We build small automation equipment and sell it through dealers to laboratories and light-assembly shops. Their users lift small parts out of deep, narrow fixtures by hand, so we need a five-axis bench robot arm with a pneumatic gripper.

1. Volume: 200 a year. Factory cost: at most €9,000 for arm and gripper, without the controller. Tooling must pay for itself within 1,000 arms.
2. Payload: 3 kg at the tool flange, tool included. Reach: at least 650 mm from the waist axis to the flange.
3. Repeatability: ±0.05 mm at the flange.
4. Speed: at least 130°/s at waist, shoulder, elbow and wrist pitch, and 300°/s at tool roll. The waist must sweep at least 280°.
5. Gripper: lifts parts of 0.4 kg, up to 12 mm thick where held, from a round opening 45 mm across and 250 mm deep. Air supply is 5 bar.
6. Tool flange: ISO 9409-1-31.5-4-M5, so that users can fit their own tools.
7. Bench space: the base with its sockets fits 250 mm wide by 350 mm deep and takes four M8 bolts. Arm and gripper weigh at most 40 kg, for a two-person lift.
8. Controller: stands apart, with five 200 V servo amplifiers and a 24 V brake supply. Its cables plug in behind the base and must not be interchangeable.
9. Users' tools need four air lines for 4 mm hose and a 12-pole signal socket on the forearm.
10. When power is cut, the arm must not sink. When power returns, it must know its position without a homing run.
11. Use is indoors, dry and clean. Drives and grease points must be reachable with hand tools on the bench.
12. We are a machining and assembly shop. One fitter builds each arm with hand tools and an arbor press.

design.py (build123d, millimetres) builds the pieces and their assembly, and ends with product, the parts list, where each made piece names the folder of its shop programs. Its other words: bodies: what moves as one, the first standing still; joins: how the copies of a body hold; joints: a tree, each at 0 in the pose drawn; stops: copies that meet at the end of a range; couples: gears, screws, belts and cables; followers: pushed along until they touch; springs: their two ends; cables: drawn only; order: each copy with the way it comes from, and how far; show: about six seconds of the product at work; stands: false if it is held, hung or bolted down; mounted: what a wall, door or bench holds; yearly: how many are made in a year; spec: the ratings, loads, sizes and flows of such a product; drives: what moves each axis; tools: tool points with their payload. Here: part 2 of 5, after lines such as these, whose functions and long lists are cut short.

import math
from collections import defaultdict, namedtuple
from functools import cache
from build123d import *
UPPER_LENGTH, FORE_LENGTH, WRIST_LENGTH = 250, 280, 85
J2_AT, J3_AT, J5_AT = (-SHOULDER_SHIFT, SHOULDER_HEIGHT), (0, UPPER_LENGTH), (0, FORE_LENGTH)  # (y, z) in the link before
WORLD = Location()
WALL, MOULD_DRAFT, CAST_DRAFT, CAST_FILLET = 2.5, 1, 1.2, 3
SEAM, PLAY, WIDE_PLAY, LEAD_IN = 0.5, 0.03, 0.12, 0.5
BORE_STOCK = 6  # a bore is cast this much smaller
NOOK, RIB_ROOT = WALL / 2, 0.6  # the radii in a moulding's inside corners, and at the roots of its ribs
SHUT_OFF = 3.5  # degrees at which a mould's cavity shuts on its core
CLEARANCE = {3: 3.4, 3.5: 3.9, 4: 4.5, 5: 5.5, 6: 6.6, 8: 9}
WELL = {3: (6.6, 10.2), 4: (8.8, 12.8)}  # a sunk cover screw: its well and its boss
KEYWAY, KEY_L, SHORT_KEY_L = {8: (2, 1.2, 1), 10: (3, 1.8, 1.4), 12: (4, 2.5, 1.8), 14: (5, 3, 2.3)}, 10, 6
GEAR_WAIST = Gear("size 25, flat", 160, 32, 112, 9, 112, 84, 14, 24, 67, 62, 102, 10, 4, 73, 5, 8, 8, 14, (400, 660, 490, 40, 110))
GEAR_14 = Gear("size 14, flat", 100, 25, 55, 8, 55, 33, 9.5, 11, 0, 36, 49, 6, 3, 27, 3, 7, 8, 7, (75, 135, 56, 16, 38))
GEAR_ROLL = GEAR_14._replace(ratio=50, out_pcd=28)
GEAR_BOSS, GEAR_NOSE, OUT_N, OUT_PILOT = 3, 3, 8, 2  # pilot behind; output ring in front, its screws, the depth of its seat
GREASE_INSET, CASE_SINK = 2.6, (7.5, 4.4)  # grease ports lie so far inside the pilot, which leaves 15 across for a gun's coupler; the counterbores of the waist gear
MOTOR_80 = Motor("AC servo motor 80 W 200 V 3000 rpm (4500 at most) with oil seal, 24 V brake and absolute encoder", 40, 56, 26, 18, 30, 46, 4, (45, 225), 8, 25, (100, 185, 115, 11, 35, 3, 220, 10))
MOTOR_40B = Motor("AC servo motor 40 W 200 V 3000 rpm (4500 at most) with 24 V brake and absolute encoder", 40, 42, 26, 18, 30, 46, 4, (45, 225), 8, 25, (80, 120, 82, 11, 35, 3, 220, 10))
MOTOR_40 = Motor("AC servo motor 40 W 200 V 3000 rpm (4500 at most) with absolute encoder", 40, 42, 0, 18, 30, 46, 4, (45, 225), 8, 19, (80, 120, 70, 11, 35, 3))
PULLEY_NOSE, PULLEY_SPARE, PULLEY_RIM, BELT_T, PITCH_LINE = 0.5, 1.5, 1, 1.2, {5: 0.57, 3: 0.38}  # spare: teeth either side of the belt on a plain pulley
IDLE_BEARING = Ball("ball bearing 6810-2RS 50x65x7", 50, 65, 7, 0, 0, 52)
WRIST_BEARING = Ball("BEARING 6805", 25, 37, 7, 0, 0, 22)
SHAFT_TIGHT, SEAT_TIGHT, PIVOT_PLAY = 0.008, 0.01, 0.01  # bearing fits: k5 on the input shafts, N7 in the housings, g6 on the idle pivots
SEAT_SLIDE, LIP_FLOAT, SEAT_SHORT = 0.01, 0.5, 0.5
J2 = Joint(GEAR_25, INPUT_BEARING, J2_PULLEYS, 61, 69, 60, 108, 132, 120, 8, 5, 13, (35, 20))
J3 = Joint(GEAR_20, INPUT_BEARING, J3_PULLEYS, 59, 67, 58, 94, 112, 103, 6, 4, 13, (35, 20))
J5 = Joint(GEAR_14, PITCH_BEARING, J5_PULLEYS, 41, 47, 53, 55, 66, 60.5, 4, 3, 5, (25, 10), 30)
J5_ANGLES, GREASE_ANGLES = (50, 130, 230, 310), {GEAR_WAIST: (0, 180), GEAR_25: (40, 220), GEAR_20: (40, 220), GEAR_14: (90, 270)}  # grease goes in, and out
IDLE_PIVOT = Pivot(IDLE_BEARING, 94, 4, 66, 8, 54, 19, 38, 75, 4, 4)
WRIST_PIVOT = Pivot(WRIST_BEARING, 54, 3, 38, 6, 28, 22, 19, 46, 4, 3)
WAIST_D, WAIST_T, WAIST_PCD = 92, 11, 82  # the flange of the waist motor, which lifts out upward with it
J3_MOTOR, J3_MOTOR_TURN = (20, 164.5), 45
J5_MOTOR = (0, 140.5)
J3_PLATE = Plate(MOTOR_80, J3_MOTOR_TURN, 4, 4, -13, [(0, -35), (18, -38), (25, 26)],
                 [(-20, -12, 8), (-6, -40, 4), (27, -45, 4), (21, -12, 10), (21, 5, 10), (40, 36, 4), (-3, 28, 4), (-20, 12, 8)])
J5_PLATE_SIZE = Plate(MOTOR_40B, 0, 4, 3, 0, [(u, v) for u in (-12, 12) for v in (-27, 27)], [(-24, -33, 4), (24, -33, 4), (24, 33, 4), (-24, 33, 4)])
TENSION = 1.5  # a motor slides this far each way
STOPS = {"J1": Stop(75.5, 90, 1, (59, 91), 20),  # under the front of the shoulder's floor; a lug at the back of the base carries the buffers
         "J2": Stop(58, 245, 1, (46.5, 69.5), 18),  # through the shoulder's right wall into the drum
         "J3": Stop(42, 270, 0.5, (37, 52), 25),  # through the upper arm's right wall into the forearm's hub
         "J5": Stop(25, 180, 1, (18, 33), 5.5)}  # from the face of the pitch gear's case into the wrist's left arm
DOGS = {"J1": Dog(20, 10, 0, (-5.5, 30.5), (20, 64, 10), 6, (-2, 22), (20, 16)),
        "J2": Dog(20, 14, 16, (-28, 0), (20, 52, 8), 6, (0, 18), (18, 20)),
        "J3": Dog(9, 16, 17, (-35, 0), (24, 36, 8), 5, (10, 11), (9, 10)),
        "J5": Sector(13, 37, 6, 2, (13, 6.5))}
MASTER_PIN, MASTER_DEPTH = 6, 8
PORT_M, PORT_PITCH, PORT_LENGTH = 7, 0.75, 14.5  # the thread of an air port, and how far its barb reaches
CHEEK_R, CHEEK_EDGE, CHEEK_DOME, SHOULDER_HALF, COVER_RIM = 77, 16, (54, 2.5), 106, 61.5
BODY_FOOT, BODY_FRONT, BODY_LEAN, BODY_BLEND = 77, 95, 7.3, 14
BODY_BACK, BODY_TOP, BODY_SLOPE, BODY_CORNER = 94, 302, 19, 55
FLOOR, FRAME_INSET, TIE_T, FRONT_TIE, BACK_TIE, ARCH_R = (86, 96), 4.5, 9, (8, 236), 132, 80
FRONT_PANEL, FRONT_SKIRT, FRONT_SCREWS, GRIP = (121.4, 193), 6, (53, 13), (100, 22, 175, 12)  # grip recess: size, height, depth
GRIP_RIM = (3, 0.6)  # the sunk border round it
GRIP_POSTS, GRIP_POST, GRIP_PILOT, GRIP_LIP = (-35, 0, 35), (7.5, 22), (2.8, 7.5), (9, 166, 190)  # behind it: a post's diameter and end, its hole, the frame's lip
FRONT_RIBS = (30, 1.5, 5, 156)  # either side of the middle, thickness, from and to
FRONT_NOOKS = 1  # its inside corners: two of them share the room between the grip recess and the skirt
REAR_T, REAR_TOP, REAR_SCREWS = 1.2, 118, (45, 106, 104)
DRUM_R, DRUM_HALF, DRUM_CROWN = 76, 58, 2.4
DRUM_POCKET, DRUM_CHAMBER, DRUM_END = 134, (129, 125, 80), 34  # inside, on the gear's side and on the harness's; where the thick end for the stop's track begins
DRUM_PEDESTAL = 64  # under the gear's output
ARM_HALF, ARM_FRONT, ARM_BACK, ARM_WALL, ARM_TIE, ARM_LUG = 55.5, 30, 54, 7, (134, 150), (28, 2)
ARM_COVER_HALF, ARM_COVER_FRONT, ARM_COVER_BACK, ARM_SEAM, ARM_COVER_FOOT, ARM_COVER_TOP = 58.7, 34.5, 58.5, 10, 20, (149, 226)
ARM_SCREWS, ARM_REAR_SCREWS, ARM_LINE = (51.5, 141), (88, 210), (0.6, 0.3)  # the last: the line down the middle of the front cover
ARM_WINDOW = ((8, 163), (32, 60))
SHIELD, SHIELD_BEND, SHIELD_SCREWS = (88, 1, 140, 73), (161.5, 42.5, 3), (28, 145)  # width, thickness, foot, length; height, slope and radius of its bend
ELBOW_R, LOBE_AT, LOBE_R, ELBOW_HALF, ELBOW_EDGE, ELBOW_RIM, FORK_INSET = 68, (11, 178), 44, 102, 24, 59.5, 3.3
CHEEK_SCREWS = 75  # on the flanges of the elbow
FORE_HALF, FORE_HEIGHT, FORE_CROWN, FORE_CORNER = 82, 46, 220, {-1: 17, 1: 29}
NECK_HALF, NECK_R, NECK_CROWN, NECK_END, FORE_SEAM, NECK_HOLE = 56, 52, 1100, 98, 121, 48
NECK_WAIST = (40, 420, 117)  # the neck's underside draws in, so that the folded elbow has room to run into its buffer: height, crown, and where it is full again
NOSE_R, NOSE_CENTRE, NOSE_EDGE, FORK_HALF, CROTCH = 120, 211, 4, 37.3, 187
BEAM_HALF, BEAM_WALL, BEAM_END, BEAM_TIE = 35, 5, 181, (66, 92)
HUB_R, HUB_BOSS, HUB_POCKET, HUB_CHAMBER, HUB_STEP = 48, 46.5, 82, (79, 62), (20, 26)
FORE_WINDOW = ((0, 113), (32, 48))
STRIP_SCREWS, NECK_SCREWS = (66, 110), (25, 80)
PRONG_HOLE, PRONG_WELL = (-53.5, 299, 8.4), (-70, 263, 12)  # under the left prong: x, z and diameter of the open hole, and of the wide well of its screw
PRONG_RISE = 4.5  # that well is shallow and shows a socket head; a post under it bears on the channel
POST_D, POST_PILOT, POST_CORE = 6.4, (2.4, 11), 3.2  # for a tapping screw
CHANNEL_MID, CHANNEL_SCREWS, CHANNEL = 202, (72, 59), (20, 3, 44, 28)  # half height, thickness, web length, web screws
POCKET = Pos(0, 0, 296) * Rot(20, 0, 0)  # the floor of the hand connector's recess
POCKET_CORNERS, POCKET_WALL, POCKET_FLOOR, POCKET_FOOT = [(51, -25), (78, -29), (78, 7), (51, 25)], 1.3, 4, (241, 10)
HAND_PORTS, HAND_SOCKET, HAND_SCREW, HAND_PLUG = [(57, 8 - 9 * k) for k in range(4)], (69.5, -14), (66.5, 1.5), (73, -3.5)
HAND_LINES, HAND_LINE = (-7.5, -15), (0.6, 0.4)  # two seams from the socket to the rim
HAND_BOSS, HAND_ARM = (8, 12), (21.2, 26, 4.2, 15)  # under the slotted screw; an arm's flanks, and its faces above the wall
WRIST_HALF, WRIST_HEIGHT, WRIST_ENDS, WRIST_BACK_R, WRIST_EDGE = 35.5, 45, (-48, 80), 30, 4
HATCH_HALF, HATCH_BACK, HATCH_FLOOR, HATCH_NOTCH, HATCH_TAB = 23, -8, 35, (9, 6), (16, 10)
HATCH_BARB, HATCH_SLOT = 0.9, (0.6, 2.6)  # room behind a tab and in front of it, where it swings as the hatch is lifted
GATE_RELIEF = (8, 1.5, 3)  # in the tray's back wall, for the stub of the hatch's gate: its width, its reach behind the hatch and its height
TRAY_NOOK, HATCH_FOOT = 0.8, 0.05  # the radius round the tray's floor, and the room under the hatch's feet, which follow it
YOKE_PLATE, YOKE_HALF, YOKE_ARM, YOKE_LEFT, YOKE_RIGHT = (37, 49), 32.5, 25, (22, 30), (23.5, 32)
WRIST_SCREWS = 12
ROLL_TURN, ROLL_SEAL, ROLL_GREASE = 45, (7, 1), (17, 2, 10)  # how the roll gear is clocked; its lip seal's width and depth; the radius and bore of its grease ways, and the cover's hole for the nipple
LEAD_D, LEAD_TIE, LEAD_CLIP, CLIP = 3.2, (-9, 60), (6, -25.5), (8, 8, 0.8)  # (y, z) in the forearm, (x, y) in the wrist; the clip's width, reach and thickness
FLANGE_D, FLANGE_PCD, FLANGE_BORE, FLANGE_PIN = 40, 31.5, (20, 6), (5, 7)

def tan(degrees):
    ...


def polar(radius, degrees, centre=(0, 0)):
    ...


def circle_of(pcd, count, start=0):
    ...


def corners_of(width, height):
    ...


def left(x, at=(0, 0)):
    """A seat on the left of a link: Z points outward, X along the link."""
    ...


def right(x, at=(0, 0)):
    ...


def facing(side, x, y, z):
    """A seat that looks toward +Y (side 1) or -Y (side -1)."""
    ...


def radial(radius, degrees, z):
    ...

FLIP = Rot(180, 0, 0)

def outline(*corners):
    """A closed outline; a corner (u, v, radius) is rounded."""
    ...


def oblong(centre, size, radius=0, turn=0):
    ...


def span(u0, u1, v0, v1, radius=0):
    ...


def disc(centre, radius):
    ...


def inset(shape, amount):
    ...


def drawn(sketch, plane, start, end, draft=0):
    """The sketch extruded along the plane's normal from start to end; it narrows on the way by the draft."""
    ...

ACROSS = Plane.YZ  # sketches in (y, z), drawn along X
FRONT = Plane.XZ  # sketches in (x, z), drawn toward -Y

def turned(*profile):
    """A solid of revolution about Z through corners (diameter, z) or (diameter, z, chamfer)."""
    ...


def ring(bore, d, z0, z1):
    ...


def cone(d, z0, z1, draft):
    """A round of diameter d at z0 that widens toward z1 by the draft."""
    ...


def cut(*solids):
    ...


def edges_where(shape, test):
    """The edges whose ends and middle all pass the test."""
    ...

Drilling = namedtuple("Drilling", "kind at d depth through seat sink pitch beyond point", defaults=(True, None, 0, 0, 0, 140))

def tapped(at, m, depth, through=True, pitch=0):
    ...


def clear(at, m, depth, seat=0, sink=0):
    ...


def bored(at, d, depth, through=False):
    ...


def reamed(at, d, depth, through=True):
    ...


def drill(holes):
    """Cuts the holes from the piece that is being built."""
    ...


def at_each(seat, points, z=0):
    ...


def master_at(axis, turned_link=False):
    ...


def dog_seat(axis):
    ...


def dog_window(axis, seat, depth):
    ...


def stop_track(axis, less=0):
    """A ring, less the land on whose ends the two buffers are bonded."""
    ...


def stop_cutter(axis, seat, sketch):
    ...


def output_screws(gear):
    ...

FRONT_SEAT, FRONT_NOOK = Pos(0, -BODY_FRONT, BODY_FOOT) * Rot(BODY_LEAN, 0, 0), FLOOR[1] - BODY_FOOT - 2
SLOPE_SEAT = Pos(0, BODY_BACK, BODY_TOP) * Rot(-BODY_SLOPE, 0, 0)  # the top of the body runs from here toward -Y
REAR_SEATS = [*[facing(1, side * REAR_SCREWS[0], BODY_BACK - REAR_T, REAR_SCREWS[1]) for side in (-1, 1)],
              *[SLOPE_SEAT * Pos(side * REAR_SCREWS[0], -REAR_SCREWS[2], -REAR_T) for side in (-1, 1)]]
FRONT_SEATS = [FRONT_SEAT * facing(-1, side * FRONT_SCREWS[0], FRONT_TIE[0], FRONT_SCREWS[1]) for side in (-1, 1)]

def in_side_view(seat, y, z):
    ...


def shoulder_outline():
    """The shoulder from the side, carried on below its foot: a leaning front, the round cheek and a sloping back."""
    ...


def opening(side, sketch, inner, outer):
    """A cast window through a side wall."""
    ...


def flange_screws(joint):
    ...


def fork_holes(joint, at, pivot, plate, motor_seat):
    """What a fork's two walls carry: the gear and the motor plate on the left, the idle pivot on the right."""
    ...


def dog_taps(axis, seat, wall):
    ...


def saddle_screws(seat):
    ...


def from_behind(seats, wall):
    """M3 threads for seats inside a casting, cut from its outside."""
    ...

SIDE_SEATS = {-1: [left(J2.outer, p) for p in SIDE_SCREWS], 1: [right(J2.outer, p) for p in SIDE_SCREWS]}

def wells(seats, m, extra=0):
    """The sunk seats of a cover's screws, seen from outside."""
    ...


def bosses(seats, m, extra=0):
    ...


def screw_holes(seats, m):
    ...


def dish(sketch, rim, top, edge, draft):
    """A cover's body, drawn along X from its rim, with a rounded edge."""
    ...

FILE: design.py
def dome(at, x, radius, height, under=0):
    """A shallow spherical cap on the face at x, or the one that lies a wall under it."""
    sphere = (radius**2 + height**2) / (2 * height) - under
    foot = math.sqrt(sphere**2 - (sphere - height - 1) ** 2)
    with BuildPart() as part:
        with BuildSketch(Plane.XZ):
            with BuildLine():
                RadiusArc((0, height - under), (foot, -under - 1), sphere)
                Polyline((foot, -under - 1), (0, -under - 1), (0, height - under))
            make_face()
        revolve(axis=Axis.Z)
    return right(x, at) * part.part


def side_cover_body(wall=0):
    with BuildPart() as part:
        add([dish(inset(shoulder_outline(), wall), COVER_RIM, SHOULDER_HALF - wall, CHEEK_EDGE - wall, 1.5), dome(J2_AT, SHOULDER_HALF, *CHEEK_DOME, wall)])
        split(bisect_by=Plane((COVER_RIM, 0, BODY_FOOT + wall), z_dir=(-tan(MOULD_DRAFT), 0, 1)), keep=Keep.TOP)
        if wall:
            fillet(part.faces().sort_by(Axis.Z)[0].edges().sort_by(Axis.X)[1:], NOOK)
    return part.part


@cache
def side_cover_outside():
    with BuildPart() as part:
        add(side_cover_body())
        cut(*wells(SIDE_SEATS[1], 4))
    return part.part


def shell(outside, room, posts=(), holes=()):
    """A moulded cover: its outside, less the room between its posts, less its holes."""
    with BuildPart() as hollow:
        add(room)
        if posts:
            cut(*posts)
    with BuildPart() as part:
        add(outside)
        cut(hollow.part)
        if holes:
            cut(*holes)
    return part.part


def mirrored(solid, plane):
    with BuildPart() as part:
        mirror(solid, about=plane)
    return part.part


@cache
def make_right_shoulder_cover():
    with BuildPart() as room:
        add(side_cover_body(WALL))
        cut(*bosses(SIDE_SEATS[1], 4))
        fillet([e for e in room.edges(Select.LAST) if e.center().X > SHOULDER_HALF - WALL - 0.1], RIB_ROOT)
    return shell(side_cover_outside(), room.part, holes=screw_holes(SIDE_SEATS[1], 4))


def make_left_shoulder_cover():
    return mirrored(make_right_shoulder_cover(), Plane.YZ)


PANEL_SEATS = [FRONT_SEAT.inverse() * seat for seat in FRONT_SEATS]


def front_panel_body(wall=0):
    """The front panel in its own place: its face at y = 0, its foot at z = 0."""
    width, height = FRONT_PANEL
    with BuildPart() as part:
        add(drawn(span(wall - width / 2, width / 2 - wall, wall, height - wall, NOOK if wall else 3.2), FRONT, -FRONT_SKIRT, -wall, 1.5))
        fillet(part.edges().group_by(Axis.Y)[0], FRONT_NOOKS if wall else 0.8)
    return part.part


def grip_recess(wall=0):
    with BuildPart() as part:
        add(drawn(oblong((0, GRIP[2]), (GRIP[0] + 2 * wall, GRIP[1] + 2 * wall), 3 + wall), FRONT, 0 if wall else 0.5, -GRIP[3] - wall, 8))
        fillet(part.edges().group_by(Axis.Y)[-1], NOOK + wall)
    return part.part


def front_panel_outside():
    border = drawn(oblong((0, GRIP[2]), (GRIP[0] + 2 * GRIP_RIM[0], GRIP[1] + 2 * GRIP_RIM[0]), 2), FRONT, 0.1, -GRIP_RIM[1], 8)
    with BuildPart() as part:
        add([front_panel_body(), grip_recess(WALL) & drawn(span(-70, 70, 0, 200), FRONT, -1, -20), *[seat * cone(WELL[3][1], 0, 4, MOULD_DRAFT) for seat in PANEL_SEATS]])
        cut(grip_recess(), border, *wells(PANEL_SEATS, 3))
    return part.part


def make_front_panel():
    apart, thick, *ends = FRONT_RIBS
    posts = [facing(1, x, GRIP_POST[1], GRIP[2]) for x in GRIP_POSTS]
    with BuildPart() as part:
        add(shell(front_panel_outside(), front_panel_body(WALL), [grip_recess(WALL), *bosses(PANEL_SEATS, 3, 1.6)], screw_holes(PANEL_SEATS, 3)))
        for x in (-apart, 0, apart):  # they bear on the frame's front wall
            add(drawn(span(x - thick / 2, x + thick / 2, *ends), FRONT, -WALL, 0.15 - FRONT_TIE[0], MOULD_DRAFT))
        fillet(edges_where(part, lambda p: abs(p.Y - WALL) < 0.01 and abs(p.X) < GRIP[0] / 2 + WALL and abs(p.Z - GRIP[2]) < GRIP[1] / 2 + WALL), FRONT_NOOKS)
        fillet(edges_where(part, lambda p: abs(p.Y - WALL) < 0.01 and abs(p.X) < apart + thick and ends[0] - 0.5 < p.Z < ends[1] + 0.5), RIB_ROOT)
        add([post * cone(GRIP_POST[0], 0, GRIP[3] + 1 - GRIP_POST[1], MOULD_DRAFT) for post in posts])  # they are screwed to the frame's lip from behind
        cut(*[post * cone(GRIP_PILOT[0], -GRIP_PILOT[1], 0.2, 0.55) for post in posts])
    return part.part


def make_rear_cover():
    """One sheet rolled over the shoulder's back"""
    with BuildSketch() as edge:
        add(outline((BODY_BACK, BODY_FOOT), (BODY_BACK, BODY_TOP, BODY_CORNER), in_side_view(SLOPE_SEAT, -REAR_TOP, 0), in_side_view(SLOPE_SEAT, -REAR_TOP, -REAR_T),
                    (*in_side_view(SLOPE_SEAT, -REAR_T * tan(45 - BODY_SLOPE / 2), -REAR_T), BODY_CORNER - REAR_T), (BODY_BACK - REAR_T, BODY_FOOT)))
    with BuildPart() as part:
        add(drawn(edge.sketch, ACROSS, -FRONT_PANEL[0] / 2, FRONT_PANEL[0] / 2))
        drill([clear(seat * Pos(0, 0, REAR_T), 4, REAR_T) for seat in REAR_SEATS])
    return part.part


# ================================================================ upper arm
J3_MOTOR_SEAT = left(J3.outer, J3_MOTOR)
ARM_INNER = ARM_HALF - ARM_WALL - 1.5
ARM_SADDLE = Location(Plane((22, ARM_WALL - ARM_FRONT, 88), (0, 0, 1), (0, 1, 0)))
ARM_LIP = ARM_WALL + 5  # the front wall at its top
SHIELD_SEATS = [facing(1, side * SHIELD_SCREWS[0], ARM_LIP - ARM_FRONT, SHIELD_SCREWS[1]) for side in (-1, 1)]


def web_faces(joint):
    """Where the gear's output ring lands, and where the heads of its screws bear, as x in the link that it turns."""
    land = joint.gear.length - joint.rear
    return land, land + {J2: 9, J3: 8, J5: 4}[joint]


def hub_holes(joint, pivot, end):
    """What a link's hub carries: the gear's output on the left, the idle bearing on the right."""
    land, heads = web_faces(joint)
    bearing, gear = pivot.bearing, joint.gear
    seat = joint.outer - pivot.reach
    return [bored(left(OUT_PILOT - land), gear.out_d, OUT_PILOT), bored(right(end), bearing.d - SEAT_TIGHT, end - seat),
            *[clear(at, gear.out_m, heads - land) for at in at_each(right(heads), output_screws(gear))]]


def hub_pocket(joint, end, d, pedestal_d, stock):
    """The open room in which the gear stands, with the pedestal for its output."""
    land = web_faces(joint)[0]
    top, floor = OUT_PILOT - land + stock, -land - 1
    return left(0) * turned((0, end + 3), (0, top), (pedestal_d, top), (pedestal_d + 2, floor), (d - 2, floor, 3), (d + 0.5, end + 3))


def cheek_outline():
    """The elbow cheek: a drop that reaches from the elbow down over the motor's pulley."""
    way = math.degrees(math.atan2(LOBE_AT[1] - J3_AT[1], LOBE_AT[0] - J3_AT[0]))
    spread = math.degrees(math.acos((ELBOW_R - LOBE_R) / math.dist(LOBE_AT, J3_AT)))
    big, small = [[polar(r, way + turn, at) for turn in (-spread, back, spread)] for r, at, back in ((ELBOW_R, J3_AT, 180), (LOBE_R, LOBE_AT, 0))]
    with BuildSketch() as sketch:
        with BuildLine():
            ThreePointArc(*big[::-1])
            Line(big[0], small[0])
            ThreePointArc(*small)
            Line(small[2], big[2])
        make_face()
    return sketch.sketch


def arm_outline():
    """The arm between drum and elbow from the side; its top is cut back for the folded forearm."""
    with BuildSketch() as sketch:
        add(outline((-ARM_FRONT, 30), (ARM_BACK, 30), (ARM_BACK, UPPER_LENGTH - 21), (ARM_BACK - 5, UPPER_LENGTH - 21), polar(NECK_R + 3, -45, J3_AT), (-ARM_FRONT, ARM_TIE[1])))
        add(disc(J3_AT, NECK_R + 2.5), mode=Mode.SUBTRACT)
    return sketch.sketch


def drum(stock=0):
    half = DRUM_HALF + stock
    with BuildPart() as part:
        with BuildSketch(Plane.XZ):
            with BuildLine():
                for side in (-1, 1):
                    TangentArc((DRUM_R, 0), (DRUM_R - DRUM_CROWN * (half / DRUM_HALF) ** 1.5, side * half), tangent=(-tan(CAST_DRAFT), side))
                rim = DRUM_R - DRUM_CROWN * (half / DRUM_HALF) ** 1.5
                Polyline((rim, -half), (0, -half), (0, half), (rim, half))
            make_face()
        revolve(axis=Axis.Z)
    return right(0) * part.part


def arm_room():
    """The cored inside of the upper arm: the drum's right chamber, the arm, and the gap of the fork."""
    heads = web_faces(J2)[1] + 2
    with BuildPart() as part:
        add(right(0) * turned((0, heads), (DRUM_CHAMBER[0], heads, 4), (DRUM_CHAMBER[1], DRUM_END, 4), (DRUM_CHAMBER[2], DRUM_END, 3), (DRUM_CHAMBER[2], ARM_INNER, 3),
                              (IDLE_BEARING.d - 12, ARM_INNER), (IDLE_BEARING.d - 12, DRUM_HALF + 4), (0, DRUM_HALF + 4)))
        add(drawn(span(ARM_WALL - ARM_FRONT, ARM_BACK - ARM_WALL, 30, 90, 5), ACROSS, heads + 4, DRUM_END))
        with BuildSketch(mode=Mode.PRIVATE) as inside:
            add(outline((ARM_WALL - ARM_FRONT, DRUM_R - 12), (ARM_BACK - ARM_WALL, DRUM_R - 32), (ARM_BACK - ARM_WALL, DRUM_R + 4, 3), (ARM_BACK + 4, DRUM_R + 4), (ARM_BACK + 4, 198), (ARM_BACK - ARM_WALL - 1, 198, 3),
                        (ARM_BACK - ARM_WALL - 1, UPPER_LENGTH - 10), (ARM_LIP - ARM_FRONT, ARM_TIE[1] + 30), (ARM_LIP - ARM_FRONT, ARM_TIE[0] + 4), (ARM_WALL - ARM_FRONT, ARM_TIE[0] - 4)))
            add(disc((0, 0), DRUM_R - 1), mode=Mode.SUBTRACT)
        add(drawn(inside.sketch, ACROSS, -ARM_INNER, ARM_INNER))
    return part.part


def arm_skin(stock=0):
    """The upper arm before it is cored."""
    fork = inset(cheek_outline(), FORK_INSET)
    reach = MOTOR_80.frame / 2 + 2.5
    diamond = oblong(J3_MOTOR, (2 * reach, 2 * reach), 0, J3_MOTOR_TURN) & span(J3_MOTOR[0] - 28, J3_MOTOR[0] + 28, J3_MOTOR[1] - 27, J3_MOTOR[1] + 26.5)
    with BuildPart() as part:
        add(drum(stock))
        for side in (-1, 1):
            add([drawn(arm_outline(), ACROSS, 0, side * ARM_HALF, CAST_DRAFT), drawn(fork, ACROSS, side * J3.inner, side * (J3.outer + stock), 2),
                 drawn(inset(fork, 0.3) & inset(arm_outline(), 1.5), ACROSS, side * (ARM_HALF - 1), side * J3.inner)])
        add(drawn(outline((1 - ARM_FRONT, ARM_TIE[1] - 3), (9 - ARM_FRONT, ARM_TIE[1] + 3), (9 - ARM_FRONT, ARM_TIE[1] + 7 + ARM_LUG[1]), (1 - ARM_FRONT, ARM_TIE[1] + ARM_LUG[1])), ACROSS, -ARM_LUG[0] / 2, ARM_LUG[0] / 2))
        cut(hub_pocket(J2, DRUM_HALF, DRUM_POCKET, DRUM_PEDESTAL, stock),
            opening(-1, disc(J3_AT, (J3.bore_d - BORE_STOCK) / 2), J3.inner, J3.outer), opening(1, disc(J3_AT, (IDLE_PIVOT.spigot_d - BORE_STOCK) / 2), J3.inner, J3.outer),
            opening(-1, diamond, ARM_INNER, J3.outer), drawn(span(-21, J3_MOTOR[0] + 2, J3_MOTOR[1] - 3, J3_MOTOR[1] + 35), ACROSS, -J3.inner, 2 - ARM_INNER), opening(1, oblong(*ARM_WINDOW, 10), ARM_INNER, J3.outer))
        cut(drawn(outline((J3_MOTOR[0] - 6, J3_MOTOR[1] - 22), (J3_MOTOR[0] - 6, 125), (65, 125), (65, J3_MOTOR[1] + 7), (J3_MOTOR[0] + 14, J3_MOTOR[1] + 7)), ACROSS, -J3.outer - 3, -ARM_HALF, 2))
    return part.part


ARM_FRONT_SEATS = [facing(-1, side * ARM_SCREWS[0], ARM_SCREWS[0] * tan(CAST_DRAFT) - ARM_FRONT - 0.08, ARM_SCREWS[1]) for side in (-1, 1)]
ARM_REAR_SEATS = [facing(1, side * ARM_SCREWS[0], ARM_BACK - ARM_SCREWS[0] * tan(CAST_DRAFT) + 0.08, z) for side in (-1, 1) for z in ARM_REAR_SCREWS]
J2_TRACK, J3_DOG, J3_WALL = right(DRUM_HALF), right(J3.outer, J3_AT) * dog_seat("J3"), J3.outer - J3.inner
ARM_HOLES = [
    *hub_holes(J2, IDLE_PIVOT, DRUM_HALF), Drilling("faced", right(DRUM_HALF), IDLE_BEARING.d - 6, DRUM_HALF - web_faces(J2)[1], False),
    *fork_holes(J3, J3_AT, IDLE_PIVOT, J3_PLATE, J3_MOTOR_SEAT)[:-len(J3_PLATE.slots)], *[tapped(J3_MOTOR_SEAT * Pos(u, v), J3_PLATE.m, 8, v < 0) for u, v in J3_PLATE.slots],
    *dog_taps("J3", J3_DOG, J3_WALL), reamed(J2_TRACK * master_at("J2", True), MASTER_PIN, MASTER_DEPTH, False), reamed(right(J3.outer, J3_AT) * master_at("J3"), MASTER_PIN, J3_WALL),
    *[tapped(at, 3, 7, False) for at in ARM_FRONT_SEATS + ARM_REAR_SEATS],
    *from_behind(saddle_screws(ARM_SADDLE), ARM_WALL), *from_behind(SHIELD_SEATS, ARM_LIP)]


def make_upper_arm_frame():
    with BuildPart() as part:
        add(arm_skin())
        cut(arm_room(), stop_cutter("J2", J2_TRACK, stop_track("J2")), dog_window("J3", J3_DOG, J3_WALL + 0.5))
        drill(ARM_HOLES)
    return part.part


def make_elbow_shield():
    """Shuts the arm's mouth between its front wall and the forearm's drum; pushed, it rests on the motor."""
    (width, t, foot, length), (top, slope, radius), y = SHIELD, SHIELD_BEND, ARM_LIP - ARM_FRONT
    ramp = Pos(0, y, top) * Rot(slope, 0, 0)
    edge = outline((y, foot), (y, top, radius + t), in_side_view(ramp, length, 0), in_side_view(ramp, length, -t), (*in_side_view(ramp, t * tan(45 - slope / 2), -t), radius), (y + t, foot))
    with BuildPart() as part:
        add(drawn(edge, ACROSS, -width / 2, width / 2))
        drill([clear(seat * Pos(0, 0, t), 3, t) for seat in SHIELD_SEATS])
    return part.part


def arm_cover_extent(side):
    """The y of its face, and the z of its top."""
    return (-ARM_COVER_FRONT, ARM_COVER_TOP[0]) if side < 0 else (ARM_COVER_BACK, ARM_COVER_TOP[1])


def arm_cover_body(side, wall=0):
    """The front (-1) or back (1) cover of the upper arm, from the seam to its face."""
    face, top = arm_cover_extent(side)
    half = ARM_COVER_HALF - wall
    with BuildPart() as part:
        add(drawn(span(-half, half, ARM_COVER_FOOT, top + 20 * bool(wall), 0 if wall else 6), FRONT, -ARM_SEAM - side * SEAM / 2, -face + side * wall, 0.6))
        fillet(part.edges().group_by(Axis.Y)[0 if side < 0 else -1], NOOK if wall else 2)
    return part.part


def arm_cover_outside(side):
    with BuildPart() as part:
        add(arm_cover_body(side))
        cut(*[seat * cone(WELL[3][0], 2, 20, MOULD_DRAFT) for seat in (ARM_FRONT_SEATS if side < 0 else ARM_REAR_SEATS)])
        if side < 0:
            cut(drawn(outline((-ARM_LINE[0], -ARM_COVER_FRONT - ARM_LINE[1]), (ARM_LINE[0], -ARM_COVER_FRONT - ARM_LINE[1]), (0, ARM_LINE[1] - ARM_COVER_FRONT)), Plane.XY, 0, UPPER_LENGTH))
    return part.part


def arm_cover_openings(side):
    """What is cut away for the elbow's fork, and for the drum."""
    under = WALL - ARM_COVER_FRONT if side < 0 else ARM_COVER_BACK - WALL
    top = ARM_COVER_TOP[side > 0] - 7
    with BuildSketch() as lobe:
        add([inset(cheek_outline(), FORK_INSET - 0.8), outline((under, top), (-side * 70, top - 14 * (side < 0) - 3), (-side * 70, 300), (under, 300))] if side < 0 else
            [inset(cheek_outline(), FORK_INSET - 0.8), span(0, under, top - 16, 300)])
        add(span(under, -side * 80, 0, 310), mode=Mode.INTERSECT)
    with BuildSketch() as hub:
        add([disc((0, 0), DRUM_R + SEAM), *([outline((-5, 0), (14, 0), (14, DRUM_R + SEAM + 0.9), (-5, DRUM_R + SEAM - 0.2))] if side < 0 else [])])
    return [drawn(sketch.sketch, ACROSS, -70, 70) for sketch in (lobe, hub)]


def arm_cover(side):
    seats = ARM_FRONT_SEATS if side < 0 else ARM_REAR_SEATS
    posts = [seat * cone(WELL[3][1] - 0.6, 0, 9, MOULD_DRAFT) for seat in seats]
    return shell(arm_cover_outside(side), arm_cover_body(side, WALL), posts, [*arm_cover_openings(side), *screw_holes(seats, 3)])


def make_arm_front_cover():
    return arm_cover(-1)


def make_arm_back_cover():
    return arm_cover(1)


CHEEK_SEATS = at_each(right(J3.outer + IDLE_PIVOT.flange_t, J3_AT), circle_of(CHEEK_SCREWS, 3))


def cheek_body(wall=0):
    return dish(inset(cheek_outline(), wall), ELBOW_RIM, ELBOW_HALF - wall, ELBOW_EDGE - wall, 2)


@cache
def cheek_outside():
    with BuildPart() as part:
        add(cheek_body())
        cut(*wells(CHEEK_SEATS, 3))
    return part.part


@cache
def make_right_elbow_cheek():
    return shell(cheek_outside(), cheek_body(WALL), bosses(CHEEK_SEATS, 3), screw_holes(CHEEK_SEATS, 3))


def make_left_elbow_cheek():
    return mirrored(make_right_elbow_cheek(), Plane.YZ)


# ================================================================ forearm
J5_MOTOR_SEAT = left(J5.outer, J5_MOTOR)
HUB_END = J3.inner - 3
J3_TRACK, LEAD_TIE_SEAT = right(HUB_END), right(J5.outer, LEAD_TIE)
LEAD_TIE_WAYS = [clear(at, 5, J5.outer - J5.inner) for at in at_each(LEAD_TIE_SEAT, circle_of(2 * LEAD_D + 3.4, 2, 90))]
CHANNEL_SEATS = {-1: left(J5.outer, (0, CHANNEL_MID)), 1: right(J5.outer, (0, CHANNEL_MID))}
POCKET_SEATS = [right(J5.outer, (y * POCKET_FOOT[1], POCKET_FOOT[0])) for y in (-1, 1)]
NECK_SEATS = [facing(1, side * NECK_SCREWS[0], BEAM_HALF - NECK_SCREWS[0] * tan(CAST_DRAFT) + 0.1, NECK_SCREWS[1]) for side in (-1, 1)]
FORE_SADDLE = right(J5.outer, (0, 154))


def beam_outline():
    with BuildSketch() as sketch:
        add([disc((0, 0), HUB_R), span(-BEAM_HALF, BEAM_HALF, 0, FORE_LENGTH), disc(J5_AT, BEAM_HALF)])
        fillet([v for v in sketch.vertices() if 10 < v.Y < HUB_R - 5], 20)
    return sketch.sketch

def beam_room():
    """The cored inside of the forearm: the hub's right chamber, the beam and the gap of the fork."""
    heads, inner = web_faces(J3)[1] + 2, BEAM_HALF - BEAM_WALL - 1
    with BuildPart() as part:
        add(right(0) * turned((0, heads), (HUB_CHAMBER[0], heads, 3), (HUB_CHAMBER[0], HUB_STEP[0]), (HUB_CHAMBER[1], HUB_STEP[1]), (HUB_CHAMBER[1], J5.inner, 2),
                              (IDLE_BEARING.d - 12, J5.inner), (IDLE_BEARING.d - 12, HUB_END + 4), (0, HUB_END + 4)))
        add(drawn(span(1 - inner, inner - 1, 10, 60, 4), ACROSS, heads + 3, J5.inner))
        with BuildSketch(mode=Mode.PRIVATE) as inside:
            add(outline((-inner, 20), (inner - 2, 20), (inner - 2, BEAM_TIE[1], 2), (BEAM_HALF + 4, BEAM_TIE[1]), (BEAM_HALF + 4, BEAM_END - BEAM_WALL - 1), (-inner, BEAM_END - BEAM_WALL - 1, 5)))
            add(disc((0, 0), HUB_R), mode=Mode.SUBTRACT)
            add(span(-BEAM_HALF - 4, BEAM_HALF + 4, BEAM_END, FORE_LENGTH + BEAM_HALF + 4))
        add([drawn(face, ACROSS, -J5.inner, J5.inner) for face in inside.faces()])
    return part.part


def beam_skin(stock=0):
    """The forearm before it is cored."""
    with BuildPart() as part:
        add([drawn(beam_outline(), ACROSS, 0, side * (J5.outer + stock), CAST_DRAFT) for side in (-1, 1)])
        add(drawn(disc((0, 0), HUB_BOSS), ACROSS, J5.outer - 1, HUB_END + stock, CAST_DRAFT))
        cut(hub_pocket(J3, J5.outer, HUB_POCKET, 55, stock),
            opening(-1, disc(J5_AT, (J5.bore_d - BORE_STOCK) / 2), J5.inner, J5.outer), opening(1, disc(J5_AT, (WRIST_PIVOT.spigot_d - BORE_STOCK) / 2), J5.inner, J5.outer),
            opening(-1, oblong(J5_MOTOR, (MOTOR_40B.frame + 3, MOTOR_40B.frame + 3 + 2 * TENSION), 3), J5.inner, J5.outer), opening(1, oblong(*FORE_WINDOW, 9), J5.inner, J5.outer))
    return part.part


J5_WALL = J5.outer - J5.inner
BEAM_HOLES = [
    *hub_holes(J3, IDLE_PIVOT, HUB_END), Drilling("faced", right(HUB_END), IDLE_BEARING.d - 6, HUB_END - web_faces(J3)[1], False),
    *fork_holes(J5, J5_AT, WRIST_PIVOT, J5_PLATE_SIZE, J5_MOTOR_SEAT),
    *[tapped(at, 3, J5_WALL) for seat in CHANNEL_SEATS.values() for at in at_each(seat, circle_of(CHANNEL[3], 2))],
    *[tapped(at, 3, J5_WALL) for at in POCKET_SEATS + saddle_screws(FORE_SADDLE)], *[tapped(at, 3, 7.6) for at in NECK_SEATS],
    reamed(J3_TRACK * master_at("J3", True), MASTER_PIN, MASTER_DEPTH, False), reamed(right(-J5.outer, J5_AT) * master_at("J5") * FLIP, MASTER_PIN, J5_WALL)]


def make_forearm_frame():
    with BuildPart() as part:
        add(beam_skin())
        cut(beam_room(), stop_cutter("J3", J3_TRACK, stop_track("J3")))
        drill(BEAM_HOLES + LEAD_TIE_WAYS)
    return part.part


CHANNEL_LEG = CHANNEL_SCREWS[0] - J5.outer
CHANNEL_TAPS = [tapped(facing(v, u * CHANNEL_SCREWS[1], v * CHANNEL[0], CHANNEL_LEG), 3, CHANNEL[1]) for u, v in corners_of(2, 2)]


def channel_leg():
    """One leg of the channel: a neck that rises from the web, and a rail for the cover screws."""
    neck, end = CHANNEL[2] / 2, CHANNEL_SCREWS[1] + 5
    return outline((-neck, -1), (neck, -1), (neck, CHANNEL_LEG - 8, 3), (end, CHANNEL_LEG - 8, 2), (end, CHANNEL_LEG + 4, 2),
                   (-end, CHANNEL_LEG + 4, 2), (-end, CHANNEL_LEG - 8, 2), (-neck, CHANNEL_LEG - 8, 3))


@cache
def make_cover_channel():
    """Carries the forearm's covers, and guards the belt on one side and the harness on the other"""
    half, t = CHANNEL[:2]
    with BuildPart() as part:
        add(drawn(outline((-half, 40), (-half, 0, 2 * t), (half, 0, 2 * t), (half, 40), (half - t, 40), (half - t, t, t), (t - half, t, t), (t - half, 40)), ACROSS, -80, 80))
        add(drawn(channel_leg(), FRONT, -30, 30), mode=Mode.INTERSECT)
        drill(CHANNEL_TAPS + [clear(Pos(*p, t), 3, t) for p in circle_of(CHANNEL[3], 2)])
    return part.part


def fore_section(side, wall=0, height=FORE_HEIGHT, crown=FORE_CROWN):
    """Half of the forearm's section, below (-1) or above (1) the seam."""
    half = FORE_HALF - wall
    with BuildSketch() as sketch:
        add(outline((-half, 0), (half, 0), (half - 60 * tan(MOULD_DRAFT), side * 60), (60 * tan(MOULD_DRAFT) - half, side * 60)))
        add(Pos(0, side * (height - crown)) * Rot(0, 0, -90 * side) * disc((0, 0), crown - wall), mode=Mode.INTERSECT)
        fillet([v for v in sketch.vertices() if abs(v.Y) > 1], FORE_CORNER[side] - wall)
    return sketch.sketch


def away(sketch, side, draft=MOULD_DRAFT):
    """A cutter in (x, z) that widens from the seam outward, so that what it leaves has draft."""
    return drawn(inset(sketch, -60 * tan(draft)), FRONT, -side * 60, 0, draft)


def seam_flare(side):
    """Inside the open end of a cover the flanks are eased toward the seam, so that the mould shuts there at a slant"""
    flank = max(abs(v.Y) for v in fore_section(side, WALL).vertices() if abs(v.X) > FORE_HALF - WALL - 1) - 0.3
    half = FORE_HALF - WALL + flank * (tan(SHUT_OFF) - tan(MOULD_DRAFT))
    return drawn(span(-half, half, FORE_SEAM - 4, FORE_SEAM + 4, 3), FRONT, 0, -side * (flank + 0.2), SHUT_OFF)


def elbow_cover_body(side, wall=0):
    neck = NECK_END + WALL + (2 if wall else 1)
    first, last, full = fore_section(side, wall, NECK_R, NECK_CROWN), fore_section(side, wall), NECK_WAIST[2] if side < 0 else neck
    waist = [Pos(0, 0, neck) * fore_section(side, wall, *NECK_WAIST[:2])] if side < 0 else []
    with BuildPart() as part:
        loft([section.face() for section in (first, *waist, Pos(0, 0, full) * last)], ruled=True)
        add(drawn(last, Plane.XY, full, FORE_SEAM + 4))
        revolve(first, Axis.X, -side * 90)
        cut(*[away(span(u * (NECK_HALF - wall), u * 110, -70, NECK_END + wall, 1.5 + wall), side) for u in (-1, 1)])
        if wall:
            flanks = edges_where(part, lambda p: abs(p.X) > NECK_HALF - wall - 2 and p.Z < neck - 1)
            fillet([e for e in flanks if abs(e.position_at(0.5).Y) > 1 and (abs(e.position_at(0.5).Y) > 25 or abs(e.position_at(0.5).X) > FORE_HALF - wall - 1)], NOOK)
        else:
            split(bisect_by=Plane((0, 0, FORE_SEAM - SEAM / 2), z_dir=(0, side * tan(0.6), 1)), keep=Keep.BOTTOM)
    return part.part


STRIP_SEATS = [facing(-1, side * STRIP_SCREWS[0], 0, STRIP_SCREWS[1]) for side in (-1, 1)]


@cache
def elbow_cover_outside(side):
    with BuildPart() as part:
        add(elbow_cover_body(side))
        cut(*wells(STRIP_SEATS if side < 0 else NECK_SEATS, 3), *[seat * FLIP * cone(POST_CORE, POST_PILOT[1], 70, MOULD_DRAFT) for seat in STRIP_SEATS if side > 0])
    return part.part


def screw_post(seat):
    """A cored post for a tapping screw from the other half of a cover, and its pilot hole."""
    return seat * FLIP * cone(POST_D, 0, 60, MOULD_DRAFT), seat * FLIP * cone(POST_PILOT[0], POST_PILOT[1] + 0.2, -0.2, 0.55)


def elbow_cover(side):
    seats = STRIP_SEATS if side < 0 else NECK_SEATS
    posts = [screw_post(seat) for seat in STRIP_SEATS if side > 0]
    return shell(elbow_cover_outside(side), elbow_cover_body(side, WALL), bosses(seats, 3) + [post for post, _ in posts],
                 [drawn(disc((0, 0), NECK_HOLE), ACROSS, -70, 70), seam_flare(side), *screw_holes(seats, 3), *[hole for _, hole in posts]])


def make_lower_elbow_cover():
    return elbow_cover(-1)


def make_upper_elbow_cover():
    return elbow_cover(1)


def nose(wall=0):
    with BuildPart() as part, Locations((0, 0, NOSE_CENTRE)):
        Sphere(NOSE_R - wall, rotation=(0, 90, 90))
    return part.part


def fore_cover_body(side, wall=0):
    section = fore_section(side, wall)
    with BuildPart() as part:
        add(drawn(section, Plane.XY, FORE_SEAM - 4, NOSE_CENTRE + NOSE_R + 5))
        cut(drawn(span(-95, 95, -60, 60), Plane.XY, NOSE_CENTRE + 40, NOSE_CENTRE + NOSE_R + 9) - nose(wall))
        brow = [e for e in part.edges() if e.bounding_box().min.Z > NOSE_CENTRE + 50 and abs(e.position_at(0.5).Y) > 1]
        fillet(brow, NOSE_EDGE - wall)
        cut(away(span(-FORK_HALF - wall, FORK_HALF + wall, CROTCH - wall, 400, 5 + wall), side))
        fork = edges_where(part, lambda p: abs(p.X) < FORK_HALF + wall + 1.2 and p.Z > CROTCH - wall - 2)
        fillet([e for e in fork if abs(e.position_at(0.5).Y) > 1 and (abs(e.position_at(0.5).Y) > 36 or e.position_at(0.5).Z > FORE_LENGTH)], NOOK if wall else WALL)
        if not wall:
            split(bisect_by=Plane((0, 0, FORE_SEAM + SEAM / 2), z_dir=(0, -side * tan(0.6), 1)), keep=Keep.TOP)
    return part.part


def fore_seats(side):
    """The last is the left prong's."""
    return [facing(side, -u * CHANNEL_SCREWS[0], side * (CHANNEL[0] + PRONG_RISE * (side < 0 < min(u, v))), CHANNEL_MID + v * CHANNEL_SCREWS[1]) for u, v in corners_of(2, 2)]


PRONG_SEAT, PRONG_SCREW = facing(-1, PRONG_WELL[0], -CHANNEL[0] - PRONG_RISE, PRONG_WELL[1]), fore_seats(-1)[-1]


@cache
def fore_cover_outside(side):
    with BuildPart() as part:
        add(fore_cover_body(side))
        cut(*wells(fore_seats(side), 3, 0.6))
        if side < 0:
            cut(*wells([PRONG_SEAT], 3, PRONG_WELL[2] - WELL[3][0]))
    return part.part


def pocket_prism(grow, z0, z1=45):
    return POCKET * drawn(inset(outline(*[(*p, 1.6) for p in POCKET_CORNERS]), -grow), Plane.XY, z0, z1)


def hand_window(side):
    return drawn(span(40, 95, 270, 340), FRONT, 0, -side * 60) & pocket_prism(0.3, -POCKET_FLOOR - 0.5)


def fore_cover(side):
    holes = [drawn(disc(J5_AT, GEAR_14.body_d / 2 + 1.5), ACROSS, -J5.inner, 0), drawn(disc(J5_AT, WRIST_PIVOT.neck_d / 2 + 2), ACROSS, 0, J5.inner), hand_window(side), seam_flare(side),
             *screw_holes(fore_seats(side), 3)]
    posts = bosses(fore_seats(side), 3, 0.6)
    if side < 0:
        holes += [facing(-1, PRONG_HOLE[0], -FORE_HEIGHT - 2, PRONG_HOLE[1]) * cone(PRONG_HOLE[2], 0, -16, 1.5), PRONG_SCREW * cone(CLEARANCE[3], 0, -PRONG_RISE - 0.2, MOULD_DRAFT)]
        posts += [*bosses([PRONG_SEAT], 3, PRONG_WELL[2] - WELL[3][0]), PRONG_SCREW * cone(WELL[3][0] + 0.4, -PRONG_RISE, 0.5, MOULD_DRAFT)]
    return shell(fore_cover_outside(side), fore_cover_body(side, WALL), posts, holes)


def make_lower_forearm_cover():
    return fore_cover(-1)


def make_upper_forearm_cover():
    return fore_cover(1)


POCKET_HOLES = [*[(p, PORT_M + 0.2) for p in HAND_PORTS], (HAND_SOCKET, 10.3), (HAND_SCREW, 3.3), (HAND_PLUG, 3)]


def make_hand_connector_plate():
    foot, (inner, outer, under, over) = POCKET_FOOT[0], HAND_ARM
    with BuildPart() as part:
        add(pocket_prism(0, -POCKET_FLOOR) & nose(-0.3))
        add(drawn(fore_section(-1, -0.3) + fore_section(1, -0.3), Plane.XY, foot, NOSE_CENTRE + NOSE_R), mode=Mode.INTERSECT)
        for side in (-1, 1):  # two arms reach back over the wrist pivot
            top = FORE_LENGTH + 16 + 7 * side
            root = [(inner - 6, top), (inner - 6, top - 7), (inner, top - 18)] if side > 0 else [(-inner, top)]
            add(drawn(outline((side * inner, foot - 5), (side * outer, foot - 5), (side * outer, top), *root), ACROSS, J5.outer + under, J5.outer + over))
        add(drawn(span(-outer, outer, foot - 5, foot + 7), ACROSS, J5.outer, J5.outer + under))
        cut(pocket_prism(-POCKET_WALL, 0), *[POCKET * Pos(*at) * ring(0, d, -POCKET_FLOOR - 0.5, 0.5) for at, d in POCKET_HOLES])
        cut(*[POCKET * drawn(span(HAND_SOCKET[0] + 2, FORE_HALF, v - HAND_LINE[0] / 2, v + HAND_LINE[0] / 2), Plane.XY, -HAND_LINE[1], 9) for v in HAND_LINES])
        add(POCKET * Pos(*HAND_SCREW) * ring(dict(POCKET_HOLES)[HAND_SCREW], HAND_BOSS[0], -HAND_BOSS[1], -POCKET_FLOOR))
        drill([clear(seat * Pos(0, 0, under), 3, under) for seat in POCKET_SEATS])
    return part.part


# ================================================================ wrist
J6_SEAT, J6_MOTOR_SEAT = Pos(0, 0, YOKE_PLATE[1]), Pos(0, 0, YOKE_PLATE[0]) * Rot(0, 0, 180)
YOKE_T, YOKE_MID, YOKE_TOP, YOKE_ROOT = YOKE_PLATE[1] - YOKE_PLATE[0], sum(YOKE_PLATE) / 2, YOKE_PLATE[1] + OUT_PILOT, 2
WRIST_SEATS = {side: [facing(side, u * WRIST_SCREWS, side * YOKE_HALF, YOKE_MID) for u in (-1, 1)] for side in (-1, 1)}


def motor_screws(motor):
    return [polar(motor.pcd / 2, a) for a in motor.angles]


J5_TRACK = left(YOKE_LEFT[1])
ROLL_BOLTS = at_each(J6_SEAT, circle_of(GEAR_ROLL.case_pcd, GEAR_ROLL.case_n, -ROLL_TURN))
ROLL_PORTS, CLIP_SEAT = [facing(side, 0, side * YOKE_HALF, YOKE_MID) for side in (1, -1)], Pos(*LEAD_CLIP, YOKE_PLATE[0]) * FLIP  # grease goes in under the hatch, and out opposite
YOKE_HOLES = [
    *hub_holes(J5, WRIST_PIVOT, YOKE_RIGHT[1])[:2], Drilling("faced", right(YOKE_RIGHT[1]), WRIST_BEARING.d - 4, YOKE_RIGHT[1] - web_faces(J5)[1], False),
    *[clear(at, GEAR_14.out_m, 4) for at in at_each(left(-web_faces(J5)[0]), output_screws(GEAR_14))],
    reamed(right(-YOKE_LEFT[1]) * master_at("J5", True) * FLIP, MASTER_PIN, MASTER_DEPTH + 1, False),
    bored(Pos(0, 0, YOKE_TOP), GEAR_ROLL.body_d, OUT_PILOT), bored(J6_SEAT, MOTOR_40.pilot_d, YOKE_T, True),
    *[tapped(at, GEAR_ROLL.case_m, 9, False) for at in ROLL_BOLTS], tapped(CLIP_SEAT, 3, 5.5, False),
    *[tapped(at * FLIP, MOTOR_40.m, 8.1, False) for at in at_each(J6_MOTOR_SEAT, motor_screws(MOTOR_40))],  # from behind, so that the gear's seat is unbroken
    *[tapped(at, 5, 6, False)._replace(beyond=YOKE_HALF - ROLL_GREASE[0] - 6) for at in ROLL_PORTS],
    *[Drilling("clear", at, ROLL_GREASE[1], YOKE_T / 2, False) for at in at_each(J6_SEAT, circle_of(2 * ROLL_GREASE[0], 2, 90))],
    *[tapped(at, 3, 7, False) for at in WRIST_SEATS[-1] + WRIST_SEATS[1]]]


def yoke_outline():
    return outline((-YOKE_HALF, YOKE_TOP), (-YOKE_HALF, YOKE_PLATE[0]), (-YOKE_ARM, YOKE_PLATE[0], 7.4), (-YOKE_ARM, -YOKE_ARM, YOKE_ARM - 2),
                   (YOKE_ARM, -YOKE_ARM, YOKE_ARM - 2), (YOKE_ARM, YOKE_PLATE[0], 7.4), (YOKE_HALF, YOKE_PLATE[0]), (YOKE_HALF, YOKE_TOP))


def make_wrist_frame():
    """A yoke: the pitch gear and the idle bearing on its arms, the roll gear and its motor on its plate"""
    with BuildPart() as part:
        add(drawn(yoke_outline(), ACROSS, -YOKE_LEFT[1], YOKE_RIGHT[1]))
        cut(drawn(span(-YOKE_LEFT[0], YOKE_RIGHT[0], -60, YOKE_PLATE[0], YOKE_ROOT), FRONT, -40, 40), stop_cutter("J5", J5_TRACK, stop_track("J5")))
        drill(YOKE_HOLES)
    return part.part


def wrist_body(side, wall=0):
    back, front = WRIST_ENDS[0] + wall, WRIST_ENDS[1] - wall
    with BuildPart() as part:
        add(drawn(span(wall - WRIST_HALF, WRIST_HALF - wall, back, front), FRONT, 0, -side * (WRIST_HEIGHT - wall), 0.6))
        fillet(part.edges().filter_by(Axis.X).group_by(Axis.Y)[0 if side < 0 else -1].sort_by(Axis.Z)[0], WRIST_BACK_R - wall)
        fillet([e for e in part.edges() if abs(e.position_at(0.5).Y) > 1 and (abs(e.position_at(0.5).X) > 30 or e.position_at(0.5).Z > front - 2)], WRIST_EDGE - wall)
    return part.part


def hatch_tray(wall=0):
    """The recess in which the hatch lies, open at the wrist's end."""
    half = HATCH_HALF + 0.4 + wall
    with BuildPart() as part:
        add(drawn(span(-half, half, HATCH_BACK - 0.4 - wall, WRIST_ENDS[1] + 12, 4 + wall), FRONT, -WRIST_HEIGHT - 1, wall - HATCH_FLOOR, 0.6))
        if not wall:  # inside the cover the edge stays square, for the hatch's barbs
            fillet(part.edges().group_by(Axis.Y)[0], TRAY_NOOK)
    return part.part


def under_hatch():
    """The upper cover's room, with fillets where the tray meets its roof and its end."""
    with BuildPart() as part:
        add(wrist_body(1, WALL))
        cut(hatch_tray(WALL))
        seam = edges_where(part, lambda p: abs(p.X) < HATCH_HALF + WALL + 1 and p.Y > HATCH_FLOOR - WALL - 0.1 and p.Z > HATCH_BACK - WALL - 1)
        fillet([e for e in seam if e.center().Y > WRIST_HEIGHT - WALL - 1 or e.center().Z > WRIST_ENDS[1] - WALL - 1], NOOK)
    return part.part


@cache
def wrist_cover_outside(side):
    with BuildPart() as part:
        add(wrist_body(side))
        cut(*([hatch_tray()] if side > 0 else wells(WRIST_SEATS[-1], 3)))
    return part.part


def wrist_cover(side):
    holes = [drawn(disc((0, 0), GEAR_14.body_d / 2 + 1), ACROSS, -40, -YOKE_LEFT[1]), drawn(disc((0, 0), WRIST_PIVOT.neck_d / 2 + 2), ACROSS, YOKE_RIGHT[1], 40),
             ring(0, FLANGE_D + 3, WRIST_ENDS[1] - 6, WRIST_ENDS[1] + 2), *screw_holes(WRIST_SEATS[side], 3)]
    if side < 0:
        return shell(wrist_cover_outside(side), wrist_body(side, WALL), bosses(WRIST_SEATS[-1], 3), holes)
    slots = [drawn(span(u * (HATCH_HALF - 3.4), u * (HATCH_HALF + 0.25), HATCH_TAB[0] - HATCH_TAB[1] / 2 - HATCH_SLOT[0], HATCH_TAB[0] + HATCH_TAB[1] / 2 + HATCH_SLOT[1]), FRONT, 3 - HATCH_FLOOR, -HATCH_FLOOR - TRAY_NOOK) for u in (-1, 1)]
    wide, behind, high = GATE_RELIEF
    relief = drawn(oblong((0, HATCH_BACK), (wide, 2 * behind), 0.6), FRONT, 3 - HATCH_FLOOR, -HATCH_FLOOR - high, 3)
    return shell(wrist_cover_outside(side), under_hatch(), holes=[*holes, *slots, relief, ROLL_PORTS[0] * ring(0, ROLL_GREASE[2], -0.2, WALL + 0.2)])


def make_lower_wrist_cover():
    return wrist_cover(-1)


def make_upper_wrist_cover():
    return wrist_cover(1)


HATCH_CATCH, HATCH_UNDER = HATCH_FLOOR - WALL - 0.75, WRIST_HEIGHT - 2  # the crest of the barbs; the underside of the lid
HATCH_LIPS = (HATCH_BACK + 2, WRIST_ENDS[1] - 3)  # their inner faces


def hatch_barbs():
    """Each has a long lead-in, and a ramp of 45 degrees that lets go"""
    middle, width = HATCH_TAB
    section = [(-1.35, HATCH_BARB + 0.2), (-0.2, HATCH_BARB + 0.2), (HATCH_BARB, 0), (-0.3, -2.6), (-1.25, -2.6), (-1.35, 0)]
    return [drawn(outline(*[(u * (HATCH_HALF + x), HATCH_CATCH + y) for x, y in section]), Plane.XY, middle - width / 2 + 0.1, middle + width / 2 - 0.1) for u in (-1, 1)]


def hatch_outside():
    front = WRIST_ENDS[1] - HATCH_CATCH * tan(0.6)
    with BuildPart() as part:
        add(drawn(outline((-HATCH_HALF, HATCH_BACK, 3.8), (HATCH_HALF, HATCH_BACK, 3.8), (HATCH_HALF, front), (-HATCH_HALF, front)), FRONT, -HATCH_CATCH, -WRIST_HEIGHT, 0.6))
        fillet(part.edges().filter_by(Axis.X).group_by(Axis.Y)[-1].sort_by(Axis.Z)[-1], WRIST_EDGE)
    return part.part


def hatch_gaps():
    """Its sides are open between the lips and the tabs, along whose edges the mould shuts."""
    under, low, (middle, width), (back, lip) = HATCH_UNDER, HATCH_CATCH - 1, HATCH_TAB, HATCH_LIPS
    lean, root = (under - low) * tan(SHUT_OFF), width / 2 + (under - HATCH_CATCH) * tan(SHUT_OFF)
    return [drawn(outline((low, back - lean), (under, back), (under, middle - root), (low, middle - root + lean)), ACROSS, -30, 30),
            drawn(outline((low, middle + root - lean), (under, middle + root), (under, lip, 1.2), (low, lip + lean)), ACROSS, -30, 30)]


def make_wrist_hatch():
    """A lid with a finger notch; two springy tabs hook under the tray."""
    (middle, width), (notch, high), lip, tray = HATCH_TAB, HATCH_NOTCH, HATCH_LIPS[1], Pos(0, HATCH_FOOT, 0) * hatch_tray()
    mouth = notch / 2 + (HATCH_FLOOR - HATCH_CATCH) * tan(SHUT_OFF)
    with BuildPart() as part:
        add(hatch_outside())
        cut(*hatch_gaps(), drawn(span(1.3 - HATCH_HALF, HATCH_HALF - 1.3, middle - width, middle + width), FRONT, -HATCH_CATCH + 1, -HATCH_UNDER, 2))
        cut(*[drawn(span(20, HATCH_FLOOR + 2, *ends), ACROSS, -30, 30) - tray for ends in ((HATCH_BACK - 2, HATCH_BACK + 4), (lip - 2, lip + 6))],
            drawn(span(-mouth, mouth, lip - 2, lip + 8), FRONT, -HATCH_CATCH, -HATCH_FLOOR - high, SHUT_OFF))
        add(hatch_barbs())
    return part.part


# ================================================================ joints
def machined(profile, holes=(), cutters=()):
    """A turned piece with its holes, flats and slots."""
    with BuildPart() as part:
        add(turned(*profile))
        if cutters:
            cut(*cutters)
        drill(holes)
    return part.part


def case_screws(gear, tapped_ones=True):
    """The gear's flange has tapped and plain holes in turn; the waist gear's tapped ones lie further in."""
    if gear is GEAR_WAIST and tapped_ones:
        return circle_of(WAIST_PCD, 4, 45)
    return circle_of(gear.case_pcd, gear.case_n, 180 / gear.case_n * tapped_ones)


def grease_seats(gear, top):
    return at_each(WORLD, [polar((gear.boss_d or gear.cup_d) / 2 - GREASE_INSET, angle) for angle in GREASE_ANGLES[gear]], top)


WAIST_MOTOR = Pos(0, 0, WAIST_T) * FLIP * Rot(0, 0, 180)
WAIST_PROFILE = [(GEAR_WAIST.boss_d, 0, LEAD_IN), (WAIST_D - PLAY, 0, LEAD_IN), (WAIST_D - PLAY, WAIST_T, LEAD_IN),
                 (MOTOR_80.pilot_d, WAIST_T, LEAD_IN), (MOTOR_80.pilot_d, GEAR_BOSS), (GEAR_WAIST.boss_d, GEAR_BOSS)]
WAIST_HOLES = [*[clear(at, GEAR_WAIST.case_m, WAIST_T) for at in at_each(WORLD, case_screws(GEAR_WAIST), WAIST_T)],
               *[tapped(at * FLIP, MOTOR_80.m, WAIST_T - GEAR_BOSS) for at in at_each(WAIST_MOTOR, motor_screws(MOTOR_80))],
               *[tapped(at, 5, WAIST_T - GEAR_BOSS) for at in grease_seats(GEAR_WAIST, WAIST_T)]]


def make_waist_flange():
    return machined(WAIST_PROFILE, WAIST_HOLES)


def bearing_ends(joint):
    """The outer faces of the input shaft's two bearings."""
    return (0 if joint is J5 else GEAR_BOSS) - joint.bearing.lip, joint.boss[1] + joint.bearing.lip


def flange_profile(joint):
    """An input flange: it centres the gear in the wall, and carries the input shaft in a long boss."""
    gear, bore, wall, (boss_d, top) = joint.gear, joint.bearing.d - SEAT_TIGHT, joint.outer - joint.rear, joint.boss
    floor, slide, lip = 0 if joint is J5 else GEAR_BOSS, joint.bearing.d + SEAT_SLIDE, joint.bearing.flange + 2
    seats = [(bore, top, 0.3), (bore, (floor + top + 1) / 2), (slide, (floor + top - 1) / 2), (slide, floor + LIP_FLOAT, 0.3), (lip, floor + LIP_FLOAT), (lip, floor)]
    back = [(joint.rim_d, wall, LEAD_IN), (joint.rim_d, joint.thick, LEAD_IN), (boss_d, joint.thick), (boss_d, top, LEAD_IN), *seats]
    if joint is J5:
        return [(gear.body_d, wall, LEAD_IN), *back, (gear.body_d, 0)]
    spigot = joint.bore_d - (WIDE_PLAY if joint is J2 else PLAY)
    return [(gear.boss_d, 0, LEAD_IN), (spigot, 0, 1), (spigot, wall), *back, (gear.boss_d, GEAR_BOSS)]


# The wrist's dog is screwed on from outside, through the pitch flange and two of the gear's plain holes
PITCH_DOG_SCREWS = [polar(GEAR_14.case_pcd / 2, STOPS["J5"].angle + side * J5.turn) for side in (-1, 1)]


def flange_holes(joint):
    top, gear = joint.thick, joint.gear
    holes = [*[clear(at, joint.m, top - joint.outer + joint.rear) for at in at_each(WORLD, flange_screws(joint), top)],
             *[clear(at, gear.case_m, top, 0 if joint is J5 else gear.case_m + 0.4) for at in at_each(Rot(0, 0, joint.turn), case_screws(gear), top)]]
    if joint is J5:
        return holes + [tapped(at, 3, top) for at in grease_seats(gear, top)] + [clear(at, gear.case_m, top, DOGS["J5"].sink) for at in at_each(WORLD, PITCH_DOG_SCREWS, top)]
    return holes + [tapped(at, 5, top - GEAR_BOSS) for at in grease_seats(gear, top)] + [tapped(at, 3, 6, False) for at in at_each(WORLD, circle_of(CHEEK_SCREWS, 3), top) if joint is J3]


def make_shoulder_flange():
    return machined(flange_profile(J2), flange_holes(J2))


def make_elbow_flange():
    return machined(flange_profile(J3), flange_holes(J3))


def make_pitch_flange():
    return machined(flange_profile(J5), flange_holes(J5))


def pulley_length(pulley):
    return pulley.hub + 2 * PULLEY_RIM + pulley.belt + 1 if pulley.hub else PULLEY_NOSE + pulley.belt + 2 * PULLEY_SPARE


def key_seat(d, end, length=KEY_L):
    """A key on a shaft of diameter d: it stops 1 short of the end at that z."""
    return radial(d / 2 - KEYWAY[d][1], 0, end - math.copysign(length / 2 + 1, end))


def key_outline(d, length=KEY_L, less=0):
    with BuildSketch() as sketch:
        SlotOverall(length - less, KEYWAY[d][0] - less)
    return sketch.sketch


def keyway(d, end, length=KEY_L):
    return key_seat(d, end, length) * drawn(key_outline(d, length), Plane.XY, 0, d / 2)
